**Kick-off: small pneumatic parallel gripper**

Builders of pick-and-place units ask us for a compact two-jaw parallel gripper for small assembly parts. They now buy larger grippers than they need, and carry the extra weight on every move. We expect to sell 1,000 a year.

**Performance**
- Hold a 0.5 kg part by friction at 6 bar, with lined fingers 30 mm long weighing up to 80 g each. The supply can reach 8 bar.
- 10 mm of travel for each jaw, at up to 500 mm/s. The customer's 5/2 valve and throttles set the speed.
- The jaws move equally; one may lag the other by at most 0.2 mm on reversal.
- The user can shorten the opening and closing travel separately.
- Five million cycles without regreasing, indoors, among oil mist and fine chips.

**Size**
- At most 65 mm wide, 50 mm high and 110 mm long with the jaws open, without fingers, fittings and switches.
- At most 650 g.
- Grippers stand side by side, so hoses and cables leave at the ends only.

**It must fit**
- The unit's plate: four M5 screws on a 38 mm square, and crossed 6 x 6 keys to DIN 6885.
- Existing fingers: two M4 screws 14 mm apart on each jaw, with 6 mm centring sleeves.
- M5 air fittings up to 12 mm across.
- Smooth inductive switches, 6.5 mm diameter and 45 mm long, one reporting open and one closed.

**Money and workshop**
- Works cost: 250 euros, bought parts included.
- We are a small machining shop that cuts from bar in lots of about 100. There is no money for moulds or dies.
- One fitter assembles with hand tools and an arbor press.

The designer's answer:

Directions: x across, y along the jaw travel toward the rear, z up from the body's underside.

## What the gripper must withstand

- **Grip.** The part weighs 5 N. I allow three times that for fast moves, and friction of 0.25 at two fingers: 15 / (2 x 0.25) = 30 N a finger at 6 bar.
- **Strength.** Stresses are worked out at 8 bar.
- **End of stroke.** About 0.22 kg of moving parts plus 0.16 kg of fingers at 0.5 m/s carry 0.05 J.

## Design decisions

**1. One 16 mm cylinder, lying along the jaw travel.** A cylinder standing over the jaws with a wedge stacks up in height. With the piston, stroke, cover and jaw slot used here it comes to 15 + 10 + 11 + 16 = 52 mm before any wedge, against 50 allowed. Lying down, the gripper is 42.5 mm high.

With a 6 mm rod, the 16 mm bore closes with 0.6 x π/4 x (16² - 6²) = 104 N and opens with 121 N. Each jaw gets 52 N closing. Seals, bushes and tilting fingers leave an estimated 33 N. A 12 mm bore with the same rod gives 25 N a jaw before losses, which is too little. A 20 mm bore would fit the height, but uses 1.6 times the air for force that nobody asked for.

**2. The drive goes round the front through a yoke.** A slot from cylinder to jaw would need sealing along its length. Instead, the piston rod leaves through the front cover, and a yoke carries the force to a push rod 23.7 mm lower, which works the front jaw.

The price is a moment of 161 N x 23.7 mm = 3.8 N m at 8 bar. If the piston rod took it all, it would see 183 MPa, and the yoke 68 MPa across its 6 mm hole. The rod's bush is 20 mm long: alone it would see 6 x 3,800 / (6 x 20²) = 9.5 MPa at its edges. A 10 mm bush would see 38 MPa, too much for sintered bronze.

**3. Two racks and a pinion move the rear jaw.** A second cylinder would still need a link to keep the jaws in step. The pinion has 22 teeth of module 0.5, which leaves 1.4 mm of rim round its 7 mm bush seat. Each mesh carries half the thrust, 80 N at 8 bar, or about 80 / (5 x 0.5 x 0.33) = 97 MPa at the tooth root. Teeth are case-hardened only 0.1 mm deep, so they keep a tough core.

The pinion turns on a post that is one piece with its plate. Both meshes push it the same way: 161 N x 2.8 mm bends the 5 mm post with 37 MPa.

**4. Plain rods guide the jaws.** Miniature ball rails would fit the length, but their price doesn't suit 250 euros and chips harm them. Each jaw is fixed to two 5 mm rods, running in oil-filled sintered bushes in both end walls. The pairs interleave, at 12 and 22.3 mm either side of the centre, so one jaw piece serves both sides, turned half round.

Opening against a part at 8 bar puts 80 N x 42.5 mm = 3.4 N m on two rods. Half of it in a rod's 4.4 mm neck gives 203 MPa. The neck's square corners raise that: they need a radius, and their fatigue must be worked out.

**5. Racks and strips shield the gears from chips.** Racks shut the gears in from the sides. A 0.3 mm stainless strip under each rack covers half the channel from below, with a 0.4 mm slit between the strips. Both still reach into the other jaw when open, except for the moment in which a hard blow squeezes the buffer. The channel's outer ends stay open, so some chips can still get in.

**6. Rubber ends the stroke; screws shorten it.** Each cover has a polyurethane buffer of about 900 N/mm. The blow and 8 bar squeeze it by 0.56 mm (450x² = 50 + 161x). In stopping, 900 x 0.56 - 161 = 343 N slows 0.38 kg, about 0.34 kg of it through the push rod: 307 N, against 161 N in the sums above. Strength isn't shown until fatigue is worked out with this blow. The stop screws stand 0.6 mm beyond. A set screw in the front wall limits opening, and a cap screw travelling with the front jaw limits closing. Brass pads lock both.

**7. Aluminium body, steel jaws.** The body holds about 93 cm³ of metal: 0.25 kg in aluminium, but 0.73 kg in steel, which alone breaks the mass limit. The jaws are tempered steel, because some of their walls are only about 0.5 mm thick and a stop screw strikes the front one.

**8. Hoses and cables leave at the ends.** Both M5 ports are in the rear face, 14 mm apart for 12 mm fittings. Drillings lead to the chambers, and pressed balls close their outer ends. One switch seat in each end face takes a rubber gland ring, a washer and a hollow brass gland, M10 x 0.5, without which nothing would clamp a smooth switch. The gland's hexagon is 10 mm across flats; the corners of an 11 mm one would overlap the covers. A steel flag on the front jaw passes between the switches.

## Making 1,000 a year from bar

- **Body:** milled in six set-ups with the reamed bores last, then anodised. Guide bush seats go straight through both walls, so they can be reamed in line.
- **Covers and piston:** turned aluminium. Features that must run true share one chucking.
- **Piston rod and push rod:** stainless 420, turned and ground.
- **Guide rods:** 100Cr6, turned soft, hardened and ground centreless, so the running surface has no shoulder.
- **Yoke, jaws, centre plate:** milled steel, blackened.
- **Racks and pinion:** 16MnCr5, milled or hobbed, hardened at the teeth, ground where they locate.
- **Small pieces:** strips cut by laser, flag sawn, washers and lock pads turned, switch glands turned from hexagon brass.
- **Bought:** bushes, seals, buffers, guide ring, rubber gland rings, clips, balls and screws.

## Assembly and service

1. Press balls, bushes and gland rings into the body; bond the switch washers.
2. Clip the pinion onto its post and screw the plate into the body, which lies on its mounting face.
3. Fit strips and racks to the jaws, the flag to the front one, and lay in the push rod's screw.
4. Lay in each jaw and push it sideways into mesh. Both jaws against their end walls time the racks.
5. Slide in the guide rods and tighten their set screws.
6. Screw in the front cover, then fold in the rod seal.
7. Press both rods into the yoke and slide them in.
8. Screw on the piston from the rear. Tighten the push rod's screw through the rear wall.
9. Fit rear cover and retaining ring, set the stops, screw in the switch glands, test for leaks and cycle.

To change the rod seal, unscrew the air fittings, since a 12 mm one overlaps the rear cover, then take off the rear cover and piston and undo the push rod's screw. The yoke then draws out with its rods.

## Check against the brief

| Target | Verdict |
|---|---|
| 0.5 kg at 6 bar | To be tested: estimated 33 N a finger against 30 |
| 10 mm a jaw | Met, buffer to buffer |
| 500 mm/s | Not yet: the blow opens the push rod's joint, which must change first; then to be tested, with the customer's throttles |
| Lag 0.2 mm | To be tested: 2 x 0.04 backlash + 2 x 0.03 post play = 0.14 mm; sideways play of the guides, any slip of the pinion's plate and wear add to it |
| Separate travel limits | Met; the opening can be shortened by up to 7 mm with the lock pad still on its screw |
| Five million cycles, no regreasing, oil mist and chips | To be tested, once fatigue is worked out; oil-filled bushes, grease for life, covered gears |
| 65 x 50 x 110 mm | Met: 57 x 42.5 x 97.7 open, 98.9 with buffers fully squeezed |
| 650 g | Met by estimate: 550 g |
| Hoses and cables at the ends | Met |
| Plate, fingers, fittings, switches | Met: M5 on a 38 mm square, crossed 6 mm keyways, M4 14 mm apart with 6 mm seats; the two M10 x 0.5 glands that clamp the switches come with each gripper, and count toward the 250 euros |
| 250 euros | Not costed: machining times and bought parts must be priced before release; served by plain bushes, one jaw piece used twice, and no moulds or dies |
| One fitter, hand tools, arbor press | Met, with a sizing mandrel and pin drivers for front cover and piston |

Lost air releases the part. The manual says so and calls for a pilot-operated check valve with a hand vent in the unit's closing line wherever a falling part could do harm; it also warns that this valve keeps the jaws under pressure until someone vents them.

Trade-offs and open points:

- The usual grip uses the weaker rod side.
- The yoke moves outside the body, so the unit's guard must keep hands away; the builders have yet to confirm that theirs does.
- Stop locks are reached from the sides, so stops are set before mounting.
- Turned in, the stops take the blow without rubber; the load on the teeth must be worked out, then tested at speed.
- The buffers leave only 0.04 mm before the screws bear; their estimated rate must be measured, and the gap widened if it is lower.
- The push rod's screwed joint sees an estimated 1.2 N m and opens at 2.0. The blow makes that 1.2 x 307 / 161 = 2.3, so the joint needs a larger screw and seat. Then it and the yoke's press fits need testing.

design.py (build123d, millimetres) builds the pieces and their assembly, and ends with product, the parts list, where each made piece names the folder of its shop programs. Its other words: bodies: what moves as one, the first standing still; joins: how the copies of a body hold; joints: a tree, each at 0 in the pose drawn; flexible: thin and springy; stops: copies that meet at the end of a range; couples: gears, screws, belts and cables; order: each copy with the way it comes from, and how far; show: about six seconds of the product at work; stands: false if it is held, hung or bolted down; mounted: what a wall, door or bench holds; part_of: the larger machine; carries: the load of its use; yearly: how many are made in a year; spec: the ratings, loads, sizes and flows of such a product; aside: pushed off its place meanwhile; drives: what moves each axis; tools: tool points with their payload.

FILE: design.py
"""Pneumatic parallel gripper, bore 16, 10 mm stroke a jaw, drawn with the jaws closed.

The piston works the front jaw through the yoke and the push rod. Two racks and a pinion
move the rear jaw the other way. Each jaw is fixed to two rods that slide in the end walls.
"""
from math import acos, cos, pi, radians, sin, tan
from typing import NamedTuple

from build123d import *


class Bore(NamedTuple):
    """A plain hole with a 90 degree chamfer, mouth across."""
    d: float
    depth: float
    mouth: float = 0


class Thread(NamedTuple):
    """A tapped hole; the tap drill goes on to the drilled depth."""
    d: float
    pitch: float
    depth: float
    drilled: float
    mouth: float


RIGHT, LEFT, REAR, FRONT, UP, DOWN = (1, 0, 0), (-1, 0, 0), (0, 1, 0), (0, -1, 0), (0, 0, 1), (0, 0, -1)
STANDING = (Align.CENTER, Align.CENTER, Align.MIN)
HANGING = (Align.CENTER, Align.CENTER, Align.MAX)

# Fits and edges
PLAY, SNUG, TIGHT = 0.04, 0.03, 0.03
EASY = 0.1  # at wear ring and push rod, whose bores are not cut in line with the piston rod's bush
COVER_PLAY = 0.07  # the anodising of cover and body takes 0.025 of it
EDGE, CORNER = 0.3, 0.5
M3_WAY, M3_CLOSE_WAY = 3.4, 3.2  # clearance holes to ISO 273

# Body; its origin is the middle of the underside, and all heights count from there
WIDTH, LENGTH, HEIGHT = 57, 70, 42
SIDE, END = WIDTH / 2, LENGTH / 2
KEY_WIDTH, KEY_DEPTH = 6, 3  # for DIN 6885 keys 6 x 6
MOUNT_PITCH = 38
MOUNT = Thread(5, 0.8, 8, 10, 5.6)
MOUNTS = [(i * MOUNT_PITCH / 2, j * MOUNT_PITCH / 2, HEIGHT) for i, j in ((-1, -1), (1, -1), (1, 1), (-1, 1))]
WALL, ROOF = 12, 16  # end walls and depth of the jaw slot
SLOT_END = END - WALL
STROKE = 10  # of each jaw, from buffer to buffer
OVERRUN = 0.6  # what a buffer may give before the stop screw bears; all that moves has room for it

# Guides
GUIDE_Z, GUIDE_INNER, GUIDE_OUTER = 12, 12, 22.3
GUIDE_XS = (-GUIDE_OUTER, -GUIDE_INNER, GUIDE_INNER, GUIDE_OUTER)
HELD_XS, PASSING_XS = GUIDE_XS[::2], GUIDE_XS[1::2]  # for the front jaw
GUIDE_D, GUIDE_SUNK, GUIDE_NOSE, GUIDE_TAIL = 5, 0.8, 0.5, 0.2
GUIDE_LENGTH = 73
NECK_D, NECK_WIDTH, CLAMP_Y = 4.4, 3.15, -8  # seat of the rod's set screw
NECK_AT = END - GUIDE_SUNK + CLAMP_Y - NECK_WIDTH / 2
BUSH_D, BUSH_MOUTH = 8, 5.4
BUSH_SEAT = Bore(BUSH_D, WALL, 8.6)

# Cylinder
BORE_D, CYLINDER_Z, ROD_D = 16, 28.7, 6
COVER_SEAT = Thread(18, 1, 7.5, 9, 0)
COVER_LENGTH, COVER_THREAD, COVER_EDGE, COVER_GROOVE_AT = 28, 5.5, 0.7, 12
SPANNER_HOLE, SPANNER_PITCH, SPANNER_ANGLE = Bore(2, 2.5), 13, 45  # behind the yoke
SPANNER_HOLES = [(r * cos(radians(SPANNER_ANGLE)), r * sin(radians(SPANNER_ANGLE)), 0) for r in (SPANNER_PITCH / 2, -SPANNER_PITCH / 2)]
ROD_WAY = 6.3
ROD_BUSH_D, ROD_BUSH_LENGTH = 10, 20
ROD_SEAL_D, ROD_SEAL_LENGTH, WIPER_LENGTH = 9, 2.4, 1
ROD_SEAL_AT, ROD_SEAL_ROOM = 1.2, 2.65  # the seal is folded into its groove, and hooked out, from the front
ROD_SEAL_MOUTH = Bore(7.8, ROD_SEAL_AT + ROD_SEAL_ROOM, 8.4)
# A buffer takes about 900 N a mm: 0.05 J and the thrust of 8 bar squeeze it by 0.56
BUFFER_D, BUFFER_BORE, BUFFER_THICK = 13, 8, 3
BUFFER_SEAT = Bore(13.5, 1.5)
ROD_BUSH_AT = COVER_LENGTH - BUFFER_SEAT.depth - ROD_BUSH_LENGTH
GLAND_WIDTH, GLAND_DEPTH = 2, 1.2  # for O-rings of 1.5 cord
PISTON_D, PISTON_LENGTH = 15.7, 15
PISTON_GAP = BUFFER_THICK - BUFFER_SEAT.depth
WEAR_AT, WEAR_WIDTH, WEAR_WALL = 3.5, 4.15, 1.5
WEAR_ROOT = BORE_D - EASY - 2 * WEAR_WALL
SEAL_AT, SEAL_WIDTH, SEAL_ROOT = 10, 2.65, 12.6
PISTON_THREAD, PISTON_PILOT = Thread(4, 0.7, 12.1, 13.3, 0), Bore(ROD_D, 3, 6.4)
TAPER_ANGLE, TAPER_LENGTH = 20, 1  # leads the rod through its seal
TAPER_END_D = ROD_D - PLAY - 2 * TAPER_LENGTH * tan(radians(TAPER_ANGLE))
STUD_LENGTH, RELIEF_D, RELIEF_WIDTH = 8, 3, 1.6
BYPASS, BYPASS_R = Bore(3.2, 1.5), (BUFFER_D + BUFFER_BORE) / 4  # spanner holes that also let air past a seated buffer
PISTON_Y = -END + COVER_LENGTH + PISTON_GAP + STROKE
# The bore widens twice toward the rear: the piston seal passes the air drilling, and the cover's O-ring the ring groove, untouched
REAR_SEAT, REAR_MOUTH, LEAD_ANGLE = Bore(17, 14), Bore(18, 4.3, 18.6), 30
LEAD_STEP = (REAR_SEAT.d - BORE_D) / 2
LEAD_LENGTH = LEAD_STEP / tan(radians(LEAD_ANGLE))
COLLAR_D = COVER_SEAT.d - 2 * COVER_EDGE
COLLAR_END, PILOT_AT = (COVER_SEAT.drilled + (REAR_SEAT.d - d) / 2 / tan(radians(LEAD_ANGLE)) for d in (COLLAR_D, BORE_D - COVER_PLAY))
REAR_SUNK, REAR_HEAD, REAR_GROOVE_AT, REAR_RIM = 3, 1.2, 2.9, 6
NOSE_D = 15  # the opening air passes round the rear cover's nose
REAR_LENGTH = END - REAR_SUNK - PISTON_Y - PISTON_LENGTH - PISTON_GAP
PULLER = Thread(3, 0.5, 5, 6.5, 3.4)  # draws the rear cover out
CIRCLIP_D, CIRCLIP_WIDTH, CIRCLIP_THICK = 19, 1.1, 1  # groove to DIN 472
CIRCLIP_SUNK = REAR_SUNK - CIRCLIP_THICK  # the air holds cover and ring against the groove's outer flank

# Air: two M5 ports in the rear face, 14 apart for fittings up to 12 across, and cross drillings that balls close
CLOSE_PORT, CLOSE_PORT_AT, CLOSE_Y = Thread(5, 0.8, 6, 41, 5.4), (13, END, 24), PISTON_Y - STROKE  # to the rod side
OPEN_PORT, OPEN_PORT_AT, OPEN_Y = Thread(5, 0.8, 6, 12, 5.4), (23, END, 34), 24.5  # behind the piston
CROSS_D, BALL_D, BALL_SUNK = 2.5, 3, 2.25  # each ball is driven onto the step of its seat
BALL_SEAT = Bore(BALL_D - TIGHT, 2.8, 3.4)
BALL_PILOT = Bore(2.8, 3.4)
CROSS_HOLE = Bore(CROSS_D, 24)
CROSS_HOLES = [(SIDE, OPEN_Y, OPEN_PORT_AT[2]), (SIDE, CLOSE_Y, CLOSE_PORT_AT[2])]

# Yoke and push rod. Both rods are pressed in flush from the front, and stay in the yoke for good
YOKE_WIDTH, YOKE_THICK, YOKE_HEIGHT, YOKE_FOOT, YOKE_GAP = 12, 7.5, 36, 0.2, 1
YOKE_Y = -END - YOKE_GAP - YOKE_THICK
YOKE_EDGE = 0.2
PUSH_D, PUSH_Z = 5, 5
YOKE_HOLES = {CYLINDER_Z: Bore(ROD_D, YOKE_THICK, 6.4), GUIDE_Z: Bore(5, YOKE_THICK, 5.2), PUSH_Z: Bore(PUSH_D, YOKE_THICK, 5.6)}
ROD_SHOULDER = PISTON_Y + PISTON_PILOT.depth - YOKE_Y
TAPER_AT = ROD_SHOULDER - TAPER_LENGTH
PUSH_THREAD = Thread(3, 0.5, 6.5, 8, 3.2)
DRIVER_WAY = Bore(4.5, WALL, 5.1)  # in the rear wall, for the key of the push rod's screw
PUSH_BUSH_LENGTH = 10
PUSH_SEAT = Bore(7, WALL, 7.6)

# Jaw, as the front one lies; the rear jaw is the same piece turned half round
JAW_WIDTH, JAW_LENGTH, JAW_GAP, JAW_PROUD, JAW_AIR = 56, 11, 2, 0.5, 0.3
JAW_INNER, JAW_TOP = -JAW_GAP / 2, ROOF - JAW_AIR
JAW_OUTER = JAW_INNER - JAW_LENGTH
PUSH_LENGTH = JAW_OUTER - YOKE_Y
CHANNEL_WIDTH, CHANNEL_Z = 17.1, 8.4
ROD_SEAT, ROD_PASS = Bore(GUIDE_D, JAW_LENGTH, 5.6), Bore(5.3, JAW_LENGTH, 5.6)
PUSH_WAY, PUSH_HEAD_ROOM = Bore(M3_WAY, JAW_LENGTH), Bore(6, 4.5)  # the push rod finds its place within 0.2 before its screw is tight
HEAD_WINDOW, HEAD_WINDOW_AT = Bore(PUSH_HEAD_ROOM.d, 0.9), (0, JAW_INNER - PUSH_HEAD_ROOM.depth / 2, CHANNEL_Z)  # leaves no skin over the head
FINGER_PITCH, FINGER_Y = 14, -5
FINGER, SLEEVE_SEAT = Thread(4, 0.7, 6.3, 7.4, 0), Bore(6, 1.5)  # M4 with a 6 mm centring sleeve
FINGERS = [(i * FINGER_PITCH / 2, FINGER_Y, -JAW_PROUD) for i in (-1, 1)]
ROD_CLAMP = Thread(3, 0.5, 11.7, 12.7, 3.4)
ROD_CLAMPS = [(x, CLAMP_Y, -JAW_PROUD) for x in HELD_XS]

# Stops: the set screw limits opening; the cap screw travels with the jaw and limits closing.
# As drawn they back up the buffers; turned in, they are hard stops for a shorter, exact stroke
STOP_X, STOP_Z, STOP_D = 17, 4.7, 4
OPEN_STOP = Thread(STOP_D, 0.7, WALL, WALL, 4.6)
CLOSE_STOP = Thread(STOP_D, 0.7, JAW_LENGTH, JAW_LENGTH, 4.4)
CLOSE_STOP_WAY = Bore(4.5, WALL, 4.8)
OPEN_STOP_LENGTH, CLOSE_STOP_LENGTH = 16, 30
PAD_D, PAD_LENGTH, LOCK_LENGTH = 2.4, 3, 5
BODY_LOCK, BODY_LOCK_AT = Thread(3, 0.5, 7.5, SIDE - STOP_X, 3.4), (-SIDE, WALL / 2 - END, STOP_Z)
JAW_LOCK, JAW_LOCK_AT = Thread(3, 0.5, 7, JAW_WIDTH / 2 - STOP_X, 3.4), (JAW_WIDTH / 2, CLAMP_Y, STOP_Z)

# Racks and pinion
MODULE, TEETH, PRESSURE_ANGLE = 0.5, 22, 20
CASE_DEPTH = 0.2 * MODULE  # leaves the teeth a tough core up to their tips
BACKLASH = 0.04  # cut from the racks alone
PITCH_R, TOOTH_PITCH = MODULE * TEETH / 2, MODULE * pi
DEDENDUM, ROOT_FILLET = 1.25 * MODULE, 0.4 * MODULE
RACK_GAPS = range(-2, 10)  # counted from the pinion's axis
RACK_TIP, RACK_BACK = PITCH_R - MODULE, 8.45
CHANNEL_X = RACK_BACK - CHANNEL_WIDTH / 2  # a rack bears on its own jaw's wall and clears the other's
# Racks and guards reach into the other jaw even when it is open, and shut the gears in from the sides and from below
GUARD_X, GUARD_THICK, GUARD_HOLE = 0.2, 0.3, 4.6
RUNWAY_X, RUNWAY_Z = RACK_BACK - CHANNEL_WIDTH, CHANNEL_Z - JAW_AIR  # the floor is lower under the other jaw's guard
RACK_Z = CHANNEL_Z + GUARD_THICK
RACK_HEIGHT, RACK_END, RACK_FILLET = JAW_TOP - RACK_Z, 22, 2
FOOT_X, FOOT_Y, FOOT_HEIGHT = 1.5, -7, 3
FOOT_STEP = FOOT_Y + RACK_FILLET
RACK_SCREW, RACK_SCREW_AT = Thread(3, 0.5, 5.8, 6.7, 0), (5.3, -8.9)
SPIGOT_SEAT, SPIGOT_LENGTH, SPIGOT_EDGE = Bore(4.5, 1.4), 1.6, 0.2  # the spigot locates a rack, and its back clocks it
PLATE_LENGTH, PLATE_WIDTH, PLATE_THICK, POCKET_R = 53, 10, 3, 3.5  # a closed pocket locates the plate both ways
PLATE_CORNER = POCKET_R  # the chamfers clear the pocket's round corners, so the plate bears on its flats only
PLATE_SCREW, PLATE_SINK = Thread(3, 0.5, 6, 7.5, 3.4), Bore(M3_WAY, PLATE_THICK, 6.72)  # for ISO 10642 M3
PLATE_SCREWS = [(i * GUIDE_OUTER, 0, ROOF + PLATE_THICK) for i in (-1, 1)]
PINION_WIDTH, PINION_AIR, END_FLOAT = 5, 0.45, 0.3  # as wide as its bush, which is pressed in flush; the float takes the widest ISO 3547 bush
PINION_Z = ROOF - PINION_AIR - PINION_WIDTH
PINION_SEAT = Bore(7, PINION_WIDTH, 7.6)
POST_D, POST_LENGTH, THRUST_D = 5, 7.1, 9
CLIP_AT, CLIP_ROOT, CLIP_WIDTH = PINION_AIR + PINION_WIDTH, 3.2, 0.65  # groove to DIN 6799

# Seats for two smooth inductive switches 6.5 x 45 to IEC 60947-5-2, and the flag that they see; a shorter one doesn't reach from the rear
SENSOR_X, SENSOR_Z, SENSOR_WAY = -14.5, 24, 6.6
SENSOR_SEAT = Thread(10, 0.5, 9.5, 10.5, 11)  # M10 x 0.5 for the switch holder's gland, 2.5 past the washer's face
WASHER_D, WASHER_THICK = 9.3, 0.5
GRIP_D, GRIP_BORE, GRIP_LENGTH = 10, 6.5, 3  # the gland squeezes this rubber ring onto the switch
HOLDER_HEX, HOLDER_HEAD = 10, 3  # the gland's hexagon, whose corners clear both covers
HOLDER_NECK_D, HOLDER_NECK = 9, 1  # the neck stands outside the body and leaves room to tighten
HOLDER_SHANK = SENSOR_SEAT.drilled - GRIP_LENGTH - WASHER_THICK + HOLDER_NECK
FLAG_WIDTH, FLAG_LENGTH, FLAG_HEIGHT, FLAG_X, FLAG_Y = 8, 5, 11.5, -16, -8.7
FLAG_GROOVE, FLAG_Z = FLAG_WIDTH + EASY, JAW_TOP - 0.5  # keeps the flag square
FLAG_WAY = Bore(M3_CLOSE_WAY, FLAG_HEIGHT)
FLAG_SCREW = Thread(3, 0.5, 6, 7.5, 3.4)
FLAG_SCREW_AT = (-(GUIDE_INNER + GUIDE_OUTER) / 2, FLAG_Y, FLAG_Z)
POCKET_WIDTH, POCKET_LENGTH, POCKET_TOP = 12, 21.5, 29.2
POCKET_Y = POCKET_LENGTH / 2 + EDGE - SLOT_END

# Ratings
BAR, MOST_BAR, PAYLOAD_KG = 6, 8, 0.5
OPEN_FORCE = BAR / 10 * pi / 4 * BORE_D ** 2
CLOSE_FORCE = BAR / 10 * pi / 4 * (BORE_D ** 2 - ROD_D ** 2)


def facing(way, point):
    """The frame at a point whose z axis looks the given way."""
    return Location(Plane(origin=point, x_dir=REAR if way[0] else RIGHT, z_dir=way))


def drill(bore, way, *points):
    """Plain holes in a face that looks the given way."""
    with Locations(*(facing(way, point) for point in points)):
        if bore.mouth:
            CounterSinkHole(bore.d / 2, bore.mouth / 2, bore.depth, 90)
        else:
            Cylinder(bore.d / 2, bore.depth, align=HANGING, mode=Mode.SUBTRACT)


def tap(thread, way, *points):
    """Tapped holes, at the major diameter."""
    drill(Bore(thread.d - thread.pitch, thread.drilled), way, *points)
    drill(Bore(thread.d, thread.depth, thread.mouth), way, *points)


def half_section(*corners):
    """A section to revolve about z, from its (radius, z) corners."""
    with BuildSketch(Plane.XZ) as section:
        Polygon(*corners, align=None)
    return section.sketch


def groove(root_d, start, width):
    """Cuts a square groove round a turned piece."""
    revolve(half_section((root_d / 2, start), (BORE_D, start), (BORE_D, start + width), (root_d / 2, start + width)),
            Axis.Z, mode=Mode.SUBTRACT)


def rim(piece, end):
    """The outer edge of a piece's lowest (0) or highest (-1) face."""
    return piece.faces().sort_by(Axis.Z)[end].outer_wire().edges()


def make_body():
    with BuildPart() as body:
        with BuildSketch(Plane.XZ) as outline:
            Rectangle(WIDTH, HEIGHT, align=(Align.CENTER, Align.MIN))
            chamfer(outline.vertices(), CORNER)
            with Locations((0, HEIGHT)):
                Rectangle(KEY_WIDTH, 2 * KEY_DEPTH, mode=Mode.SUBTRACT)
        extrude(amount=END, both=True)
        chamfer(body.faces().filter_by(Axis.Y).edges(), EDGE)

        # Mounting face: cross keyway, chamfers along both keyways, four threads
        with Locations((0, 0, HEIGHT)):
            Box(WIDTH, KEY_WIDTH, KEY_DEPTH, align=HANGING, mode=Mode.SUBTRACT)
        with BuildSketch(Plane.XZ, Plane.YZ):
            with Locations((0, HEIGHT - EDGE / 2)):
                Trapezoid(KEY_WIDTH + 2 * EDGE, EDGE, 45, rotation=180)
        extrude(amount=END, both=True, mode=Mode.SUBTRACT)
        tap(MOUNT, UP, *MOUNTS)

        # Jaw slot, and pockets for the centre plate and the flag
        Box(WIDTH, 2 * SLOT_END, ROOF, align=STANDING, mode=Mode.SUBTRACT)
        with BuildSketch():
            RectangleRounded(PLATE_LENGTH, PLATE_WIDTH, POCKET_R)
        extrude(amount=ROOF + PLATE_THICK, mode=Mode.SUBTRACT)
        with BuildSketch():
            with Locations((FLAG_X, POCKET_Y)):
                RectangleRounded(POCKET_WIDTH, POCKET_LENGTH, POCKET_R)
        extrude(amount=POCKET_TOP, mode=Mode.SUBTRACT)
        tap(PLATE_SCREW, DOWN, *PLATE_SCREWS)

        # Bush seats and sensor seat in each end wall
        for way in (FRONT, REAR):
            y = way[1] * END
            drill(BUSH_SEAT, way, *[(x, y, GUIDE_Z) for x in GUIDE_XS])
            tap(SENSOR_SEAT, way, (SENSOR_X, y, SENSOR_Z))
        drill(Bore(SENSOR_WAY, LENGTH), FRONT, (SENSOR_X, -END, SENSOR_Z))

        # Cylinder
        drill(Bore(BORE_D, LENGTH), FRONT, (0, -END, CYLINDER_Z))
        tap(COVER_SEAT, FRONT, (0, -END, CYLINDER_Z))
        for bore in (REAR_SEAT, REAR_MOUTH):
            drill(bore, REAR, (0, END, CYLINDER_Z))
        for way, d, depth in ((FRONT, REAR_SEAT.d, COVER_SEAT.drilled), (REAR, REAR_SEAT.d, REAR_SEAT.depth), (REAR, REAR_MOUTH.d, REAR_MOUTH.depth)):
            with Locations(facing(way, (0, way[1] * (END - depth), CYLINDER_Z))):
                Cone(d / 2 - LEAD_STEP, d / 2, LEAD_LENGTH, align=HANGING, mode=Mode.SUBTRACT)
        drill(Bore(CIRCLIP_D, CIRCLIP_WIDTH), REAR, (0, END - CIRCLIP_SUNK, CYLINDER_Z))

        # Air passages
        tap(OPEN_PORT, REAR, OPEN_PORT_AT)
        tap(CLOSE_PORT, REAR, CLOSE_PORT_AT)
        for bore in (CROSS_HOLE, BALL_PILOT, BALL_SEAT):
            drill(bore, RIGHT, *CROSS_HOLES)

        # Push rod and stops
        drill(PUSH_SEAT, FRONT, (0, -END, PUSH_Z))
        drill(DRIVER_WAY, REAR, (0, END, PUSH_Z))
        tap(OPEN_STOP, FRONT, (-STOP_X, -END, STOP_Z))
        drill(CLOSE_STOP_WAY, FRONT, (STOP_X, -END, STOP_Z))
        tap(BODY_LOCK, LEFT, BODY_LOCK_AT)
    return body.part


def make_front_cover():
    with BuildPart() as cover:
        Cylinder(COVER_SEAT.d / 2, COVER_THREAD, align=STANDING)
        chamfer(cover.edges().filter_by(GeomType.CIRCLE), COVER_EDGE)
        # The collar's cone seats in the body, which leaves the cover flush
        revolve(half_section((0, COVER_THREAD), (COLLAR_D / 2, COVER_THREAD), (COLLAR_D / 2, COLLAR_END),
                             ((BORE_D - COVER_PLAY) / 2, PILOT_AT), (0, PILOT_AT)), Axis.Z)
        Cylinder((BORE_D - COVER_PLAY) / 2, COVER_LENGTH, align=STANDING)
        chamfer(rim(cover, -1), CORNER)
        groove(BORE_D - 2 * GLAND_DEPTH, COVER_GROOVE_AT, GLAND_WIDTH)
        for bore in (BUFFER_SEAT, Bore(ROD_WAY, COVER_LENGTH)):
            drill(bore, UP, (0, 0, COVER_LENGTH))
        drill(Bore(ROD_BUSH_D, ROD_BUSH_LENGTH, ROD_BUSH_D + 2 * EDGE), UP, (0, 0, ROD_BUSH_AT + ROD_BUSH_LENGTH))
        drill(ROD_SEAL_MOUTH, DOWN, (0, 0, 0))
        drill(Bore(ROD_SEAL_D, ROD_SEAL_ROOM), DOWN, (0, 0, ROD_SEAL_AT))
        drill(SPANNER_HOLE, DOWN, *SPANNER_HOLES)
    return cover.part


def make_rear_cover():
    with BuildPart() as cover:
        head, r = (REAR_MOUTH.d - COVER_PLAY) / 2, (REAR_SEAT.d - COVER_PLAY) / 2
        revolve(half_section((0, 0), (head, 0), (head, REAR_HEAD), (r, REAR_HEAD + LEAD_LENGTH), (r, REAR_RIM - EDGE), (r - EDGE, REAR_RIM),
                             (NOSE_D / 2, REAR_RIM), (NOSE_D / 2, REAR_LENGTH), (0, REAR_LENGTH)), Axis.Z)
        chamfer(rim(cover, 0) + rim(cover, -1), EDGE)
        groove(REAR_SEAT.d - 2 * GLAND_DEPTH, REAR_GROOVE_AT, GLAND_WIDTH)
        drill(BUFFER_SEAT, UP, (0, 0, REAR_LENGTH))
        tap(PULLER, DOWN, (0, 0, 0))
    return cover.part


def make_piston():
    with BuildPart() as piston:
        Cylinder(PISTON_D / 2, PISTON_LENGTH, align=STANDING)
        chamfer(rim(piston, 0) + rim(piston, -1), EDGE)
        groove(WEAR_ROOT, WEAR_AT, WEAR_WIDTH)
        groove(SEAL_ROOT, SEAL_AT, SEAL_WIDTH)
        tap(PISTON_THREAD, DOWN, (0, 0, 0))
        drill(PISTON_PILOT, DOWN, (0, 0, 0))
        for way, z in ((DOWN, 0), (UP, PISTON_LENGTH)):
            drill(BYPASS, way, (BYPASS_R, 0, z), (-BYPASS_R, 0, z))
    return piston.part


def make_piston_rod():
    with BuildPart() as rod:
        Cylinder((ROD_D + TIGHT) / 2, YOKE_THICK, align=STANDING)
        Cylinder((ROD_D - PLAY) / 2, TAPER_AT, align=STANDING)
        with Locations((0, 0, TAPER_AT)):
            Cone((ROD_D - PLAY) / 2, TAPER_END_D / 2, TAPER_LENGTH, align=STANDING)
        Cylinder(PISTON_THREAD.d / 2, ROD_SHOULDER + STUD_LENGTH, align=STANDING)
        chamfer(rim(rod, 0) + rim(rod, -1), CORNER)
        groove(RELIEF_D, ROD_SHOULDER, RELIEF_WIDTH)
    return rod.part


def make_push_rod():
    with BuildPart() as rod:
        Cylinder((PUSH_D + TIGHT) / 2, YOKE_THICK, align=STANDING)
        Cylinder((PUSH_D - EASY) / 2, PUSH_LENGTH, align=STANDING)
        chamfer(rim(rod, 0) + rim(rod, -1), YOKE_EDGE)
        tap(PUSH_THREAD, UP, (0, 0, PUSH_LENGTH))
    return rod.part


def make_yoke():
    """The front face lies on y = 0; heights are the body's."""
    with BuildPart() as yoke:
        with BuildSketch(Plane.XZ) as outline:
            with Locations((0, YOKE_FOOT + YOKE_HEIGHT / 2)):
                Rectangle(YOKE_WIDTH, YOKE_HEIGHT)
            chamfer(outline.vertices(), CORNER)
        extrude(amount=-YOKE_THICK)
        chamfer(yoke.faces().filter_by(Axis.Y).edges(), YOKE_EDGE)
        for z, bore in YOKE_HOLES.items():
            drill(bore, FRONT, (0, 0, z))
            drill(bore, REAR, (0, YOKE_THICK, z))
    return yoke.part


def make_guide_rod():
    with BuildPart() as rod:
        Cylinder((GUIDE_D - PLAY) / 2, GUIDE_LENGTH, align=STANDING)
        chamfer(rim(rod, 0), GUIDE_NOSE)
        chamfer(rim(rod, -1), GUIDE_TAIL)
        groove(NECK_D, NECK_AT, NECK_WIDTH)
    return rod.part


def make_jaw():
    """The origin is the gripper's centre, with the jaw closed."""
    with BuildPart() as jaw:
        with BuildSketch(Plane.XY.offset(-JAW_PROUD)) as outline:
            with Locations((0, JAW_INNER - JAW_LENGTH / 2)):
                Rectangle(JAW_WIDTH, JAW_LENGTH)
            chamfer(outline.vertices(), CORNER)
        extrude(amount=JAW_TOP + JAW_PROUD)
        chamfer(rim(jaw, 0), EDGE)

        # Channel for racks and pinion, with the seat of this jaw's rack; groove for the flag
        with Locations((CHANNEL_X, 0, CHANNEL_Z)):
            Box(CHANNEL_WIDTH, LENGTH, ROOF, align=STANDING, mode=Mode.SUBTRACT)
        with Locations((RUNWAY_X, 0, RUNWAY_Z)):
            Box(GUARD_X - RUNWAY_X, LENGTH, ROOF, align=(Align.MIN, Align.CENTER, Align.MIN), mode=Mode.SUBTRACT)
        tap(RACK_SCREW, UP, (*RACK_SCREW_AT, CHANNEL_Z))
        drill(SPIGOT_SEAT, UP, (*RACK_SCREW_AT, CHANNEL_Z))
        with Locations((FLAG_X, 0, FLAG_Z)):
            Box(FLAG_GROOVE, LENGTH, ROOF, align=STANDING, mode=Mode.SUBTRACT)
        tap(FLAG_SCREW, UP, FLAG_SCREW_AT)

        # Rods and closing stop; each hole is chamfered where its rod comes in
        drill(ROD_SEAT, FRONT, *[(x, JAW_OUTER, GUIDE_Z) for x in HELD_XS])
        drill(ROD_PASS, REAR, *[(x, JAW_INNER, GUIDE_Z) for x in PASSING_XS])
        tap(ROD_CLAMP, DOWN, *ROD_CLAMPS)
        for bore in (PUSH_WAY, PUSH_HEAD_ROOM):
            drill(bore, REAR, (0, JAW_INNER, PUSH_Z))
        drill(HEAD_WINDOW, UP, HEAD_WINDOW_AT)
        tap(CLOSE_STOP, FRONT, (STOP_X, JAW_OUTER, STOP_Z))
        tap(JAW_LOCK, RIGHT, JAW_LOCK_AT)

        # Finger face
        tap(FINGER, DOWN, *FINGERS)
        drill(SLEEVE_SEAT, DOWN, *FINGERS)
    return jaw.part


def make_rack():
    """The origin is on the pinion's axis, level with the rack's underside."""
    slope = tan(radians(PRESSURE_ANGLE))
    half_gap = (TOOTH_PITCH / 2 + BACKLASH) / 2
    root = PITCH_R + DEDENDUM
    at_tip, at_root = half_gap + MODULE * slope, half_gap - DEDENDUM * slope
    with BuildPart() as rack:
        with BuildSketch() as outline:
            Polygon((FOOT_X, JAW_OUTER), (RACK_BACK, JAW_OUTER), (RACK_BACK, RACK_END), (RACK_TIP, RACK_END),
                    (RACK_TIP, FOOT_Y), (FOOT_X, FOOT_Y), align=None)
            fillet(outline.vertices().sort_by_distance((RACK_TIP, FOOT_Y))[0], RACK_FILLET)
            chamfer(outline.vertices().group_by(Axis.Y)[-1], CORNER)
        extrude(amount=RACK_HEIGHT)
        with Locations((0, FOOT_STEP, FOOT_HEIGHT)):
            Box(WIDTH, JAW_LENGTH, RACK_HEIGHT, align=(Align.CENTER, Align.MAX, Align.MIN), mode=Mode.SUBTRACT)
        with BuildSketch():
            with Locations(*[(0, k * TOOTH_PITCH) for k in RACK_GAPS]):
                Polygon((RACK_TIP, -at_tip), (root, -at_root), (root, at_root), (RACK_TIP, at_tip), align=None)
        extrude(amount=RACK_HEIGHT, mode=Mode.SUBTRACT)
        with Locations(RACK_SCREW_AT):
            Cylinder((SPIGOT_SEAT.d - PLAY) / 2, SPIGOT_LENGTH, align=HANGING)
        chamfer(rim(rack, 0), SPIGOT_EDGE)
        drill(Bore(M3_CLOSE_WAY, FOOT_HEIGHT + SPIGOT_LENGTH), UP, (*RACK_SCREW_AT, FOOT_HEIGHT))
    return rack.part


def make_gear_guard():
    """A strip under the rack, clamped by its foot; the origin is on the pinion's axis."""
    with BuildPart() as guard:
        with BuildSketch() as outline:
            with Locations((GUARD_X, JAW_OUTER)):
                Rectangle(RACK_BACK - GUARD_X, RACK_END - JAW_OUTER, align=Align.MIN)
            chamfer(outline.vertices(), CORNER)
            with Locations(RACK_SCREW_AT):
                Circle(GUARD_HOLE / 2, mode=Mode.SUBTRACT)
        extrude(amount=GUARD_THICK)
    return guard.part


def tooth_flank():
    """Points on the involute of the tooth that lies on +x, from base circle to tip."""
    base = PITCH_R * cos(radians(PRESSURE_ANGLE))

    def involute(r):
        return tan(acos(base / r)) - acos(base / r)

    at_base = TOOTH_PITCH / (4 * PITCH_R) + involute(PITCH_R)
    radii = [base + (PITCH_R + MODULE - base) * k / 5 for k in range(6)]
    return [(r * cos(at_base - involute(r)), r * sin(at_base - involute(r))) for r in radii]


def make_pinion():
    upper = tooth_flank()
    lower = [(x, -y) for x, y in upper]
    with BuildSketch() as tooth:
        with BuildLine():
            Polyline(upper[0], (0, 0), lower[0])
            Spline(*lower)
            ThreePointArc(lower[-1], (PITCH_R + MODULE, 0), upper[-1])
            Spline(*upper[::-1])
        make_face()
    with BuildPart() as pinion:
        with BuildSketch() as wheel:
            Circle(PITCH_R - DEDENDUM)
            with PolarLocations(0, TEETH):
                add(tooth.sketch)
            fillet(wheel.vertices().sort_by_distance((0, 0, 0))[:2 * TEETH], ROOT_FILLET)
        extrude(amount=PINION_WIDTH)
        drill(PINION_SEAT, DOWN, (0, 0, 0))
        drill(PINION_SEAT, UP, (0, 0, PINION_WIDTH))
    return pinion.part


def make_centre_plate():
    """Plate and pinion post in one piece; the plate's underside lies on z = 0."""
    with BuildPart() as plate:
        with BuildSketch() as outline:
            Rectangle(PLATE_LENGTH - SNUG, PLATE_WIDTH - SNUG)
            chamfer(outline.vertices(), PLATE_CORNER)
        extrude(amount=PLATE_THICK)
        chamfer(rim(plate, -1), EDGE)
        Cylinder(THRUST_D / 2, PINION_AIR - END_FLOAT, align=HANGING)
        Cylinder((POST_D - SNUG) / 2, POST_LENGTH, align=HANGING)
        chamfer(rim(plate, 0), EDGE)
        groove(CLIP_ROOT, -CLIP_AT - CLIP_WIDTH, CLIP_WIDTH)
        drill(PLATE_SINK, DOWN, *[(x, y, 0) for x, y, _ in PLATE_SCREWS])
    return plate.part


def make_switch_flag():
    with BuildPart() as flag:
        Box(FLAG_WIDTH, FLAG_LENGTH, FLAG_HEIGHT, align=STANDING)
        drill(FLAG_WAY, UP, (FLAG_SCREW_AT[0] - FLAG_X, 0, FLAG_HEIGHT))
    return flag.part


def make_sensor_washer():
    with BuildPart() as washer:
        Cylinder(WASHER_D / 2, WASHER_THICK, align=STANDING)
        Hole(SENSOR_WAY / 2)
    return washer.part


def make_switch_gland():
    """A hollow screw; its lower end bears on the sensor washer."""
    with BuildPart() as gland:
        Cylinder(SENSOR_SEAT.d / 2, HOLDER_SHANK, align=STANDING)
        chamfer(rim(gland, 0), EDGE)
        groove(HOLDER_NECK_D, HOLDER_SHANK - HOLDER_NECK, HOLDER_NECK)
        with BuildSketch(Plane.XY.offset(HOLDER_SHANK)):
            RegularPolygon(HOLDER_HEX / 2, 6, major_radius=False)
        extrude(amount=HOLDER_HEAD)
        chamfer(rim(gland, -1), EDGE)
        Hole(SENSOR_WAY / 2)
    return gland.part


def make_lock_pad():
    with BuildPart() as pad:
        Cylinder(PAD_D / 2, PAD_LENGTH, align=STANDING)
    return pad.part


# Bought parts

def hex_socket(across_flats, top, depth):
    with BuildSketch(Plane.XY.offset(top)) as socket:
        RegularPolygon(across_flats / 2, 6, major_radius=False)
    extrude(socket.sketch, amount=-depth, mode=Mode.SUBTRACT)


def make_cap_screw(d, length, head_d, key, knurls=0):
    with BuildPart() as screw:
        Cylinder(head_d / 2, d, align=STANDING)
        Cylinder(d / 2, length, align=HANGING)
        chamfer(rim(screw, -1), 0.1 * d)
        chamfer(rim(screw, 0), 0.12 * d)
        hex_socket(key, d, 0.55 * d)
        if knurls:
            with PolarLocations(head_d / 2, knurls):
                Box(0.15, 0.15, d, rotation=(0, 0, 45), align=STANDING, mode=Mode.SUBTRACT)
    return screw.part


def make_set_screw(d, length):
    with BuildPart() as screw:
        Cylinder(d / 2, length, align=HANGING)
        chamfer(screw.edges().filter_by(GeomType.CIRCLE), 0.12 * d)
        hex_socket(d / 2, 0, 0.39 * length)
    return screw.part


def make_countersunk_screw():
    with BuildPart() as screw:
        revolve(half_section((0, -8), (1.2, -8), (1.5, -7.7), (1.5, -1.86), (3.36, 0), (0, 0)), Axis.Z)
        hex_socket(2, 0, 1.3)
    return screw.part


def make_button_screw():
    with BuildPart() as screw:
        with BuildSketch(Plane.XZ):
            with BuildLine():
                Polyline((1.2, 1.65), (0, 1.65), (0, -16), (1.15, -16), (1.5, -15.65), (1.5, 0), (2.85, 0), (2.85, 0.25))
                RadiusArc((2.85, 0.25), (1.2, 1.65), -3.5)
            make_face()
        revolve(axis=Axis.Z)
        hex_socket(2, 1.65, 1.1)
    return screw.part


def make_sleeve(bore, d, length, edge=0):
    with BuildPart() as sleeve:
        Cylinder(d / 2, length, align=STANDING)
        if edge:
            chamfer(sleeve.edges().filter_by(GeomType.CIRCLE), edge)
        Hole(bore / 2)
    return sleeve.part


def make_guide_bush():
    with BuildPart() as bush:
        Cylinder((BUSH_D + TIGHT) / 2, WALL, align=STANDING)
        chamfer(bush.edges().filter_by(GeomType.CIRCLE), EDGE)
        drill(Bore(GUIDE_D, WALL, BUSH_MOUTH), DOWN, (0, 0, 0))
        drill(Bore(GUIDE_D, WALL, BUSH_MOUTH), UP, (0, 0, WALL))
    return bush.part


def make_o_ring(bore, cord):
    with BuildPart() as ring:
        Torus((bore + cord) / 2, cord / 2)
    return ring.part


def make_rod_seal():
    """A U-cup with its lips, drawn unpressed, toward +z, and a wiper lip toward -z."""
    inner, outer, top, lip, tip = ROD_D / 2, ROD_SEAL_D / 2, ROD_SEAL_LENGTH, 0.15, 0.35
    with BuildPart() as seal:
        revolve(half_section((inner + lip, 0), (inner - lip, -WIPER_LENGTH), (inner + tip, -WIPER_LENGTH), (inner + 2 * tip, 0),
                             (outer, 0), (outer, top / 2), (outer + lip, top), (outer - tip, top),
                             ((inner + outer) / 2, top / 2), (inner + tip, top), (inner - lip, top), (inner, top / 2)), Axis.Z)
    return seal.part


def make_wear_ring():
    with BuildPart() as ring:
        Cylinder((BORE_D - EASY) / 2, 4)
        Hole(WEAR_ROOT / 2)
        Box(BORE_D, 0.8, 4, align=(Align.MIN, Align.CENTER, Align.CENTER), mode=Mode.SUBTRACT)
    return ring.part


def make_circlip():
    with BuildPart() as clip:
        with BuildSketch():
            Circle(CIRCLIP_D / 2)
            with Locations((0, 0.5)):
                Circle(7.8, mode=Mode.SUBTRACT)
            Rectangle(6, CIRCLIP_D, align=(Align.CENTER, Align.MIN), mode=Mode.SUBTRACT)
            with Locations((-3.4, 6.3), (3.4, 6.3)):
                Circle(1.8)
                Circle(1, mode=Mode.SUBTRACT)
        extrude(amount=CIRCLIP_THICK)
    return clip.part


def make_e_clip():
    with BuildPart() as clip:
        with BuildSketch():
            Circle(3.5)
            Circle(CLIP_ROOT / 2, mode=Mode.SUBTRACT)
            Rectangle(3.5, 2.7, align=(Align.MIN, Align.CENTER), mode=Mode.SUBTRACT)
        extrude(amount=0.6)
    return clip.part


def make_ball():
    with BuildPart() as ball:
        Sphere(BALL_D / 2)
    return ball.part


def spot(x, y, z):
    """A point of the body in the product, whose lowest faces are those of the jaws."""
    return [x, y, z + JAW_PROUD]


def at(x, y, z, way=UP):
    return facing(way, tuple(spot(x, y, z)))

if __name__ == "__main__":
    BOTH_JAWS = (Rot(0, 0, 0), Rot(0, 0, 180))
    CLAMP_LENGTH = 8
    PAD_X = STOP_X + STOP_D / 2
    LOCKS = ((LEFT, BODY_LOCK_AT[1]), (RIGHT, JAW_LOCK_AT[1]))
    REAR_Y = END - REAR_SUNK
    GRIP_Y = END - SENSOR_SEAT.drilled + GRIP_LENGTH

    jaw, rack, guide_rod, guide_bush = make_jaw(), make_rack(), make_guide_rod(), make_guide_bush()
    lock_pad, ball, gear_guard = make_lock_pad(), make_ball(), make_gear_guard()
    rack_screw, rod_screw = make_cap_screw(3, 8, 5.5, 2.5), make_set_screw(3, CLAMP_LENGTH)
    lock_screw, buffer = make_set_screw(3, LOCK_LENGTH), make_sleeve(BUFFER_BORE, BUFFER_D, BUFFER_THICK)
    sensor_washer, sensor_grip = make_sensor_washer(), make_sleeve(GRIP_BORE, GRIP_D, GRIP_LENGTH)
    switch_gland = make_switch_gland()

    assembly = Compound(children=[
        at(0, 0, 0) * make_body(),  # Body-1
        *[at(x, y, GUIDE_Z, REAR) * guide_bush for y in (-END, SLOT_END) for x in GUIDE_XS],  # Guide bush
        at(0, -END, PUSH_Z, REAR) * make_sleeve(PUSH_D, PUSH_SEAT.d + TIGHT, PUSH_BUSH_LENGTH, EDGE),  # Push rod bush-1
        *[at(x - BALL_SUNK, y, z) * ball for x, y, z in CROSS_HOLES],  # Ball plug
        *[at(SENSOR_X, -way[1] * GRIP_Y, SENSOR_Z, way) * sensor_grip for way in (REAR, FRONT)],  # Sensor grip
        *[at(SENSOR_X, way[1] * GRIP_Y, SENSOR_Z, way) * sensor_washer for way in (FRONT, REAR)],  # Sensor washer
        *[at(SENSOR_X, way[1] * (GRIP_Y + WASHER_THICK), SENSOR_Z, way) * switch_gland for way in (FRONT, REAR)],  # Switch gland

        at(0, -END, CYLINDER_Z, REAR) * make_front_cover(),  # Front cover-1
        at(0, COVER_GROOVE_AT + GLAND_WIDTH / 2 - END, CYLINDER_Z, REAR) * make_o_ring(13, 1.5),  # Front O-ring-1
        at(0, ROD_SEAL_AT - END, CYLINDER_Z, REAR) * make_rod_seal(),  # Rod seal-1
        at(0, ROD_BUSH_AT - END, CYLINDER_Z, REAR) * make_sleeve(ROD_D, ROD_BUSH_D + TIGHT, ROD_BUSH_LENGTH, EDGE),  # Piston rod bush-1
        at(0, COVER_LENGTH - BUFFER_SEAT.depth - END, CYLINDER_Z, REAR) * buffer,  # Buffer-1
        at(0, REAR_Y, CYLINDER_Z, FRONT) * make_rear_cover(),  # Rear cover-1
        at(0, REAR_Y - REAR_GROOVE_AT - GLAND_WIDTH / 2, CYLINDER_Z, FRONT) * make_o_ring(14, 1.5),  # Rear O-ring-1
        at(0, REAR_Y - REAR_LENGTH + BUFFER_SEAT.depth, CYLINDER_Z, FRONT) * buffer,  # Buffer-2
        at(0, REAR_Y, CYLINDER_Z, REAR) * make_circlip(),  # Retaining ring-1

        at(0, PISTON_Y, CYLINDER_Z, REAR) * make_piston(),  # Piston-1
        at(0, PISTON_Y + SEAL_AT + SEAL_WIDTH / 2, CYLINDER_Z, REAR) * make_o_ring(12, 2),  # Piston seal-1
        at(0, PISTON_Y + WEAR_AT + WEAR_WIDTH / 2, CYLINDER_Z, REAR) * make_wear_ring(),  # Wear ring-1
        at(0, YOKE_Y, CYLINDER_Z, REAR) * make_piston_rod(),  # Piston rod-1
        at(0, YOKE_Y, 0) * make_yoke(),  # Yoke-1
        at(0, YOKE_Y, PUSH_Z, REAR) * make_push_rod(),  # Push rod-1
        at(0, JAW_INNER - PUSH_HEAD_ROOM.depth, PUSH_Z, REAR) * make_cap_screw(3, 12, 5.5, 2.5),  # Push rod screw-1

        *[turn * at(0, 0, 0) * jaw for turn in BOTH_JAWS],  # Jaw
        *[turn * at(0, 0, CHANNEL_Z) * gear_guard for turn in BOTH_JAWS],  # Gear guard
        *[turn * at(0, 0, RACK_Z) * rack for turn in BOTH_JAWS],  # Rack
        *[turn * at(*RACK_SCREW_AT, RACK_Z + FOOT_HEIGHT) * rack_screw for turn in BOTH_JAWS],  # Rack screw
        *[turn * at(x, GUIDE_SUNK - END, GUIDE_Z, REAR) * guide_rod for turn in BOTH_JAWS for x in HELD_XS],  # Guide rod
        *[turn * at(x, CLAMP_Y, GUIDE_Z - NECK_D / 2 - CLAMP_LENGTH, DOWN) * rod_screw for turn in BOTH_JAWS for x in HELD_XS],  # Rod set screw
        at(FLAG_X, FLAG_Y, FLAG_Z) * make_switch_flag(),  # Switch flag-1
        at(*FLAG_SCREW_AT[:2], FLAG_Z + FLAG_HEIGHT) * make_button_screw(),  # Flag screw-1

        at(0, 0, ROOF) * make_centre_plate(),  # Centre plate-1
        *[at(x, y, ROOF, DOWN) * make_countersunk_screw() for x, y, _ in PLATE_SCREWS],  # Plate screw
        at(0, 0, PINION_Z) * make_pinion(),  # Pinion-1
        at(0, 0, PINION_Z) * make_sleeve(POST_D, PINION_SEAT.d + TIGHT, PINION_WIDTH, EDGE),  # Pinion bush-1
        at(0, 0, PINION_Z, DOWN) * make_e_clip(),  # E-clip-1

        at(-STOP_X, JAW_OUTER - STROKE - OVERRUN - OPEN_STOP_LENGTH, STOP_Z, FRONT) * make_set_screw(STOP_D, OPEN_STOP_LENGTH),  # Opening stop screw-1
        at(STOP_X, -END - OVERRUN, STOP_Z, FRONT) * Rot(0, 0, 15) * make_cap_screw(STOP_D, CLOSE_STOP_LENGTH, 7, 3, knurls=40),  # Closing stop screw-1
        *[at(way[0] * PAD_X, y, STOP_Z, way) * lock_pad for way, y in LOCKS],  # Lock pad
        *[at(way[0] * (PAD_X + PAD_LENGTH + LOCK_LENGTH), y, STOP_Z, way) * lock_screw for way, y in LOCKS],  # Lock screw
    ])


def made(folder, material, finish, **more):
    return {"folder": folder, "material": material, "finish": finish, **more}


def copies(name, *numbers):
    return [f"{name}-{n}" for n in numbers]


def put(names, way, travel):
    return {"put": [names] if isinstance(names, str) else names, "from": way, "travel": travel}


def threaded(male, thread, start, end):
    return [{"male": male, "d": thread.d, "pitch": thread.pitch, "from": start, "to": end}]


ALUMINIUM, STAINLESS = "aluminium 6061-T6", "stainless steel 420"  # the rods' bar is bought quenched and tempered
ALLOY_STEEL, BEARING_STEEL, GEAR_STEEL = "alloy steel 42CrMo4", "bearing steel 100Cr6", "case-hardening steel 16MnCr5"
MM_A_DEGREE = radians(1) * PITCH_R
OUT_OF_MESH, TO_WALL = 2 * DEDENDUM, SLOT_END + JAW_OUTER
FRONT_JAW = ["Jaw-1", "Push rod screw-1", "Gear guard-1", "Rack-1", "Rack screw-1", "Switch flag-1", "Flag screw-1"]

product = {
    "name": "Pneumatic parallel gripper",
    "yearly": 1000,
    "pieces": {
        "Body": made("body", ALUMINIUM, "anodised aluminium",
                     threads=[*threaded(False, COVER_SEAT, [0, -END, CYLINDER_Z], [0, COVER_SEAT.depth - END, CYLINDER_Z]),
                              *threaded(False, SENSOR_SEAT, [SENSOR_X, -END, SENSOR_Z], [SENSOR_X, SENSOR_SEAT.depth - END, SENSOR_Z]),
                              *threaded(False, SENSOR_SEAT, [SENSOR_X, END, SENSOR_Z], [SENSOR_X, END - SENSOR_SEAT.depth, SENSOR_Z])]),
        "Front cover": made("front_cover", ALUMINIUM, "anodised aluminium",
                            threads=threaded(True, COVER_SEAT, [0, 0, 0], [0, 0, COVER_THREAD])),
        "Rear cover": made("rear_cover", ALUMINIUM, "anodised aluminium"),
        "Piston": made("piston", ALUMINIUM, "aluminium",
                       threads=threaded(False, PISTON_THREAD, [0, 0, PISTON_PILOT.depth], [0, 0, PISTON_THREAD.depth])),
        "Piston rod": made("piston_rod", STAINLESS, "stainless steel",
                           threads=threaded(True, PISTON_THREAD, [0, 0, ROD_SHOULDER + RELIEF_WIDTH], [0, 0, ROD_SHOULDER + STUD_LENGTH])),
        "Yoke": made("yoke", "steel C45", "blackened steel"),
        "Push rod": made("push_rod", STAINLESS, "stainless steel"),
        "Guide rod": made("guide_rod", BEARING_STEEL, "#70706e steel"),
        "Gear guard": made("gear_guard", "stainless spring steel 301", "stainless steel"),
        "Jaw": made("jaw", ALLOY_STEEL, "blackened steel"),
        "Rack": made("rack", GEAR_STEEL, "steel"),
        "Pinion": made("pinion", GEAR_STEEL, "steel"),
        "Centre plate": made("centre_plate", ALLOY_STEEL, "blackened steel"),
        "Switch flag": made("switch_flag", "mild steel S235", "blackened steel"),
        "Sensor washer": made("sensor_washer", "stainless steel 303", "stainless steel"),
        "Switch gland": made("switch_gland", "brass C360", "brass",
                             threads=threaded(True, SENSOR_SEAT, [0, 0, 0], [0, 0, HOLDER_SHANK - HOLDER_NECK])),
        "Lock pad": made("lock_pad", "brass C360", "brass"),
        "Guide bush": {"bought": "sintered iron bush 5 x 8 x 12, oil-filled", "material": "sintered steel", "finish": "#70706e steel", "grams": 2.3},
        "Piston rod bush": {"bought": "sintered bronze bush 6 x 10 x 20, oil-filled", "material": "sintered bronze", "finish": "bronze", "grams": 6.7},
        "Push rod bush": {"bought": "wrapped bronze bush ISO 3547 5 x 7 x 10", "material": "phosphor bronze", "finish": "bronze", "grams": 1.6},
        "Pinion bush": {"bought": "wrapped bronze bush ISO 3547 5 x 7 x 5", "material": "phosphor bronze", "finish": "bronze", "grams": 0.8},
        "Sensor grip": {"bought": "rubber gland ring 6.5 x 10 x 3, NBR 60", "material": "rubber NBR", "finish": "black rubber", "grams": 0.15},
        "Rod seal": {"bought": "U-cup lip seal with wiper 6 x 9 x 2.4, NBR 80", "material": "rubber NBR", "finish": "black rubber", "grams": 0.1},
        "Buffer": {"bought": "cast polyurethane rubber washer 8 x 13 x 3, 94 Shore A", "material": "rubber", "finish": "black rubber", "grams": 0.3},
        "Wear ring": {"bought": "split piston guide ring 16 x 13 x 4, POM", "material": "acetal (POM)", "finish": "white plastic", "grams": 0.4, "flexible": True},
        "Retaining ring": {"bought": "circlip DIN 472 18 x 1", "material": "spring steel", "finish": "blackened steel", "grams": 0.7, "flexible": True},
        "Piston seal": {"bought": "ORING 12x2", "material": "rubber NBR"},
        "Front O-ring": {"bought": "ORING 13x1.5", "material": "rubber NBR"},
        "Rear O-ring": {"bought": "ORING 14x1.5", "material": "rubber NBR"},
        "Ball plug": {"bought": "BALL 3"},
        "E-clip": {"bought": "DIN6799 3.2"},
        "Push rod screw": {"bought": "ISO4762 M3x12"},
        "Rack screw": {"bought": "ISO4762 M3x8"},
        "Plate screw": {"bought": "ISO10642 M3x8"},
        "Flag screw": {"bought": "ISO7380 M3x16"},
        "Rod set screw": {"bought": "ISO4026 M3x8"},
        "Lock screw": {"bought": "ISO4026 M3x5"},
        "Opening stop screw": {"bought": "ISO4026 M4x16", "finish": "zinc steel"},
        "Closing stop screw": {"bought": "ISO4762 M4x30", "finish": "zinc steel"},
    },
    "bodies": {
        "housing": ["Body-1"],
        "front jaw": [*FRONT_JAW, *copies("Guide rod", 1, 2), *copies("Rod set screw", 1, 2), "Closing stop screw-1", "Lock pad-2", "Lock screw-2",
                      "Push rod-1", "Yoke-1", "Piston rod-1", "Piston-1", "Piston seal-1", "Wear ring-1"],
        "rear jaw": ["Jaw-2", "Gear guard-2", "Rack-2", "Rack screw-2", *copies("Guide rod", 3, 4), *copies("Rod set screw", 3, 4)],
        "pinion": ["Pinion-1", "Pinion bush-1"],
    },
    "joins": [
        # The bushes go in on a sizing mandrel, whose flat collar stops on the face round their seats
        *[[name, "Body-1", "press"] for name in (*copies("Guide bush", *range(1, 9)), "Push rod bush-1",
                                                  *copies("Ball plug", 1, 2), *copies("Sensor grip", 1, 2))],
        ["Piston rod bush-1", "Front cover-1", "press"],
        ["Pinion bush-1", "Pinion-1", "press"],
        # These seats grip with about 200 MPa; the yoke's moment at 8 bar changes that by 56 at their edges
        ["Piston rod-1", "Yoke-1", "press"],
        ["Push rod-1", "Yoke-1", "press"],
        # Rubber is bonded with cyanoacrylate
        ["Buffer-1", "Front cover-1", "glue"],
        ["Buffer-2", "Rear cover-1", "glue"],
        *[[f"Sensor washer-{n}", f"Sensor grip-{n}", "glue"] for n in (1, 2)],
        # The balls are pressed in with sealant. Front cover, piston, and the screws of racks, flag, plate, push rod
        # and guide rods are set with removable thread locker. Neither is listed as a join
    ],
    "joints": [
        {"name": "grip", "type": "slide", "on": "housing", "moves": "front jaw", "at": spot(0, JAW_OUTER, GUIDE_Z), "axis": FRONT, "range": [0, STROKE]},
        {"name": "pinion", "type": "hinge", "on": "housing", "moves": "pinion", "at": spot(0, 0, PINION_Z + PINION_WIDTH / 2), "axis": DOWN},
        {"name": "rear jaw", "type": "slide", "on": "housing", "moves": "rear jaw", "at": spot(0, -JAW_OUTER, GUIDE_Z), "axis": REAR, "range": [0, STROKE]},
    ],
    "couples": [
        {"follows": "pinion", "drive": "grip", "ratio": 1 / MM_A_DEGREE, "between": ["Pinion-1", "Rack-1"]},
        {"follows": "rear jaw", "drive": "pinion", "ratio": MM_A_DEGREE, "between": ["Rack-2", "Pinion-1"]},
    ],
    "stops": [
        {"joint": "grip", "at": 0, "between": ["Piston-1", "Buffer-2"]},
        {"joint": "grip", "at": STROKE, "between": ["Piston-1", "Buffer-1"]},
    ],
    # Lubrication for life: the sintered bushes carry their own oil; bore, seals, teeth and both wrapped bushes get NLGI 2 lithium grease.
    # Supply: air at 3 to 8 bar from the host's 5/2 valve to the two M5 ports; its exhaust throttles must hold the speed to 500 mm/s.
    # No electrics: switches, fittings and fingers are accessories, and the host's guard keeps hands from jaws and yoke.
    # Forces are pressure times area; seals and bushes take about a quarter, and 30 mm fingers grip with about 33 N each at 6 bar
    "drives": [{"joint": "grip", "by": ["Body-1", "Piston-1"], "rated": round(CLOSE_FORCE),
                "peak": round(CLOSE_FORCE * MOST_BAR / BAR), "speed": 500, "brake": False}],
    "tools": [{"on": "Jaw-1", "at": spot(0, FINGER_Y, -JAW_PROUD), "payload_kg": PAYLOAD_KG}],
    "order": [
        {"put": ["Body-1"]},
        put(copies("Ball plug", 1, 2), RIGHT, 6),
        put([*copies("Guide bush", 1, 2, 3, 4), "Push rod bush-1", "Sensor grip-1"], FRONT, 15),
        put([*copies("Guide bush", 5, 6, 7, 8), "Sensor grip-2"], REAR, 15),
        put("Sensor washer-1", FRONT, 10),
        put("Sensor washer-2", REAR, 10),
        {"group": "pinion", "steps": [
            {"put": ["Pinion-1"]},
            put("Pinion bush-1", UP, 8)]},
        {"group": "centre plate", "steps": [
            {"put": ["Centre plate-1"]},
            put("@pinion", DOWN, 12),
            put("E-clip-1", LEFT, 10)]},
        put("@centre plate", DOWN, 25),
        put(copies("Plate screw", 1, 2), DOWN, 28),
        {"group": "front jaw", "steps": [
            {"put": ["Jaw-1"]},
            put("Push rod screw-1", REAR, 18),  # tightened through rear wall and rear jaw, once the piston is in
            put("Gear guard-1", UP, 10),
            put("Rack-1", UP, 10),
            put(["Rack screw-1", "Switch flag-1"], UP, 15),
            put("Flag screw-1", UP, 20)]},
        {"group": "rear jaw", "steps": [
            {"put": ["Jaw-2"]},
            put("Gear guard-2", UP, 10),
            put("Rack-2", UP, 10),
            put("Rack screw-2", UP, 15)]},
        # The body lies on its mounting face. Each jaw is laid in alone and pushed sideways into mesh;
        # for the second, both jaws lie against their end walls, which times the racks
        {"put": ["@front jaw"], "path": [[OUT_OF_MESH, 0, 0], [0, 0, -32]]},
        {"put": ["@rear jaw"], "path": [[0, TO_WALL, 0], [-OUT_OF_MESH, 0, 0], [0, 0, -20]],
         "aside": {name: [0, -TO_WALL, 0] for name in FRONT_JAW}},
        put(copies("Guide rod", 1, 2), FRONT, 78),
        put(copies("Guide rod", 3, 4), REAR, 78),
        put(copies("Rod set screw", 1, 2, 3, 4), DOWN, 15),
        {"group": "front cover", "steps": [
            {"put": ["Front cover-1"]},
            put("Piston rod bush-1", REAR, 25),
            put("Buffer-1", REAR, 5),
            put("Front O-ring-1", REAR, 20)]},
        put("@front cover", FRONT, 35),
        put("Rod seal-1", FRONT, 6),
        {"group": "yoke", "steps": [
            {"put": ["Yoke-1"]},
            put(["Piston rod-1", "Push rod-1"], FRONT, 60)]},
        put("@yoke", FRONT, 55),
        {"group": "piston", "steps": [
            {"put": ["Piston-1"]},
            put("Piston seal-1", REAR, 8),
            put("Wear ring-1", FRONT, 10)]},
        put("@piston", REAR, 35),  # screwed on with a pin driver; the yoke keeps the rod from turning
        {"group": "rear cover", "steps": [
            {"put": ["Rear cover-1"]},
            put("Buffer-2", FRONT, 5),
            put("Rear O-ring-1", FRONT, 14)]},
        put("@rear cover", REAR, 20),
        put("Retaining ring-1", REAR, 8),
        put(["Opening stop screw-1", "Closing stop screw-1"], FRONT, 35),
        put("Lock pad-1", LEFT, 12),
        put("Lock screw-1", LEFT, 10),
        put("Lock pad-2", RIGHT, 12),
        put("Lock screw-2", RIGHT, 10),
        put("Switch gland-1", FRONT, 15),
        put("Switch gland-2", REAR, 15),
    ],
    "show": [
        {"move": {"grip": STROKE}, "seconds": 1.5},
        {"move": {"grip": 0}, "seconds": 1.5},
        {"move": {"grip": STROKE}, "seconds": 0.8},
        {"move": {"grip": STROKE / 4}, "seconds": 0.7},
        {"move": {"grip": STROKE}, "seconds": 0.7},
        {"move": {"grip": 0}, "seconds": 0.8},
    ],
    "stands": False,
    "mounted": ["Body-1"],
    "part_of": "pick-and-place handling unit",
    "carries": [{"on": ["Jaw-1", "Jaw-2"], "newtons": 10 * PAYLOAD_KG}],
    "spec": {
        "size": [WIDTH, None, HEIGHT + JAW_PROUD],
        "grams": 550,
        "mates": [["Body-1", "M5"], ["Body-1", f"holes {MOUNT_PITCH}"], ["Jaw-1", "M4"]],
        "work": [{"drive": "grip", "by": "fluid", "out": "rear jaw", "travel": STROKE,
                  "newtons": round(CLOSE_FORCE / 2), "rated": round(CLOSE_FORCE)}],
        "loads": [{"in": "Body-1", "bar": MOST_BAR}, {"joint": "grip", "newtons": round(OPEN_FORCE * MOST_BAR / BAR)}],
        "flows": [  # each port to its own chamber; the narrowest way is the 1 mm gap round a nose
            {"of": "air", "bar": BAR, "bore": 1, "in": spot(port[0], END - 1, port[2]), "out": spot(0, y, CYLINDER_Z - 7.5)}
            for port, y in ((OPEN_PORT_AT, OPEN_Y), (CLOSE_PORT_AT, CLOSE_Y))],
    },
}
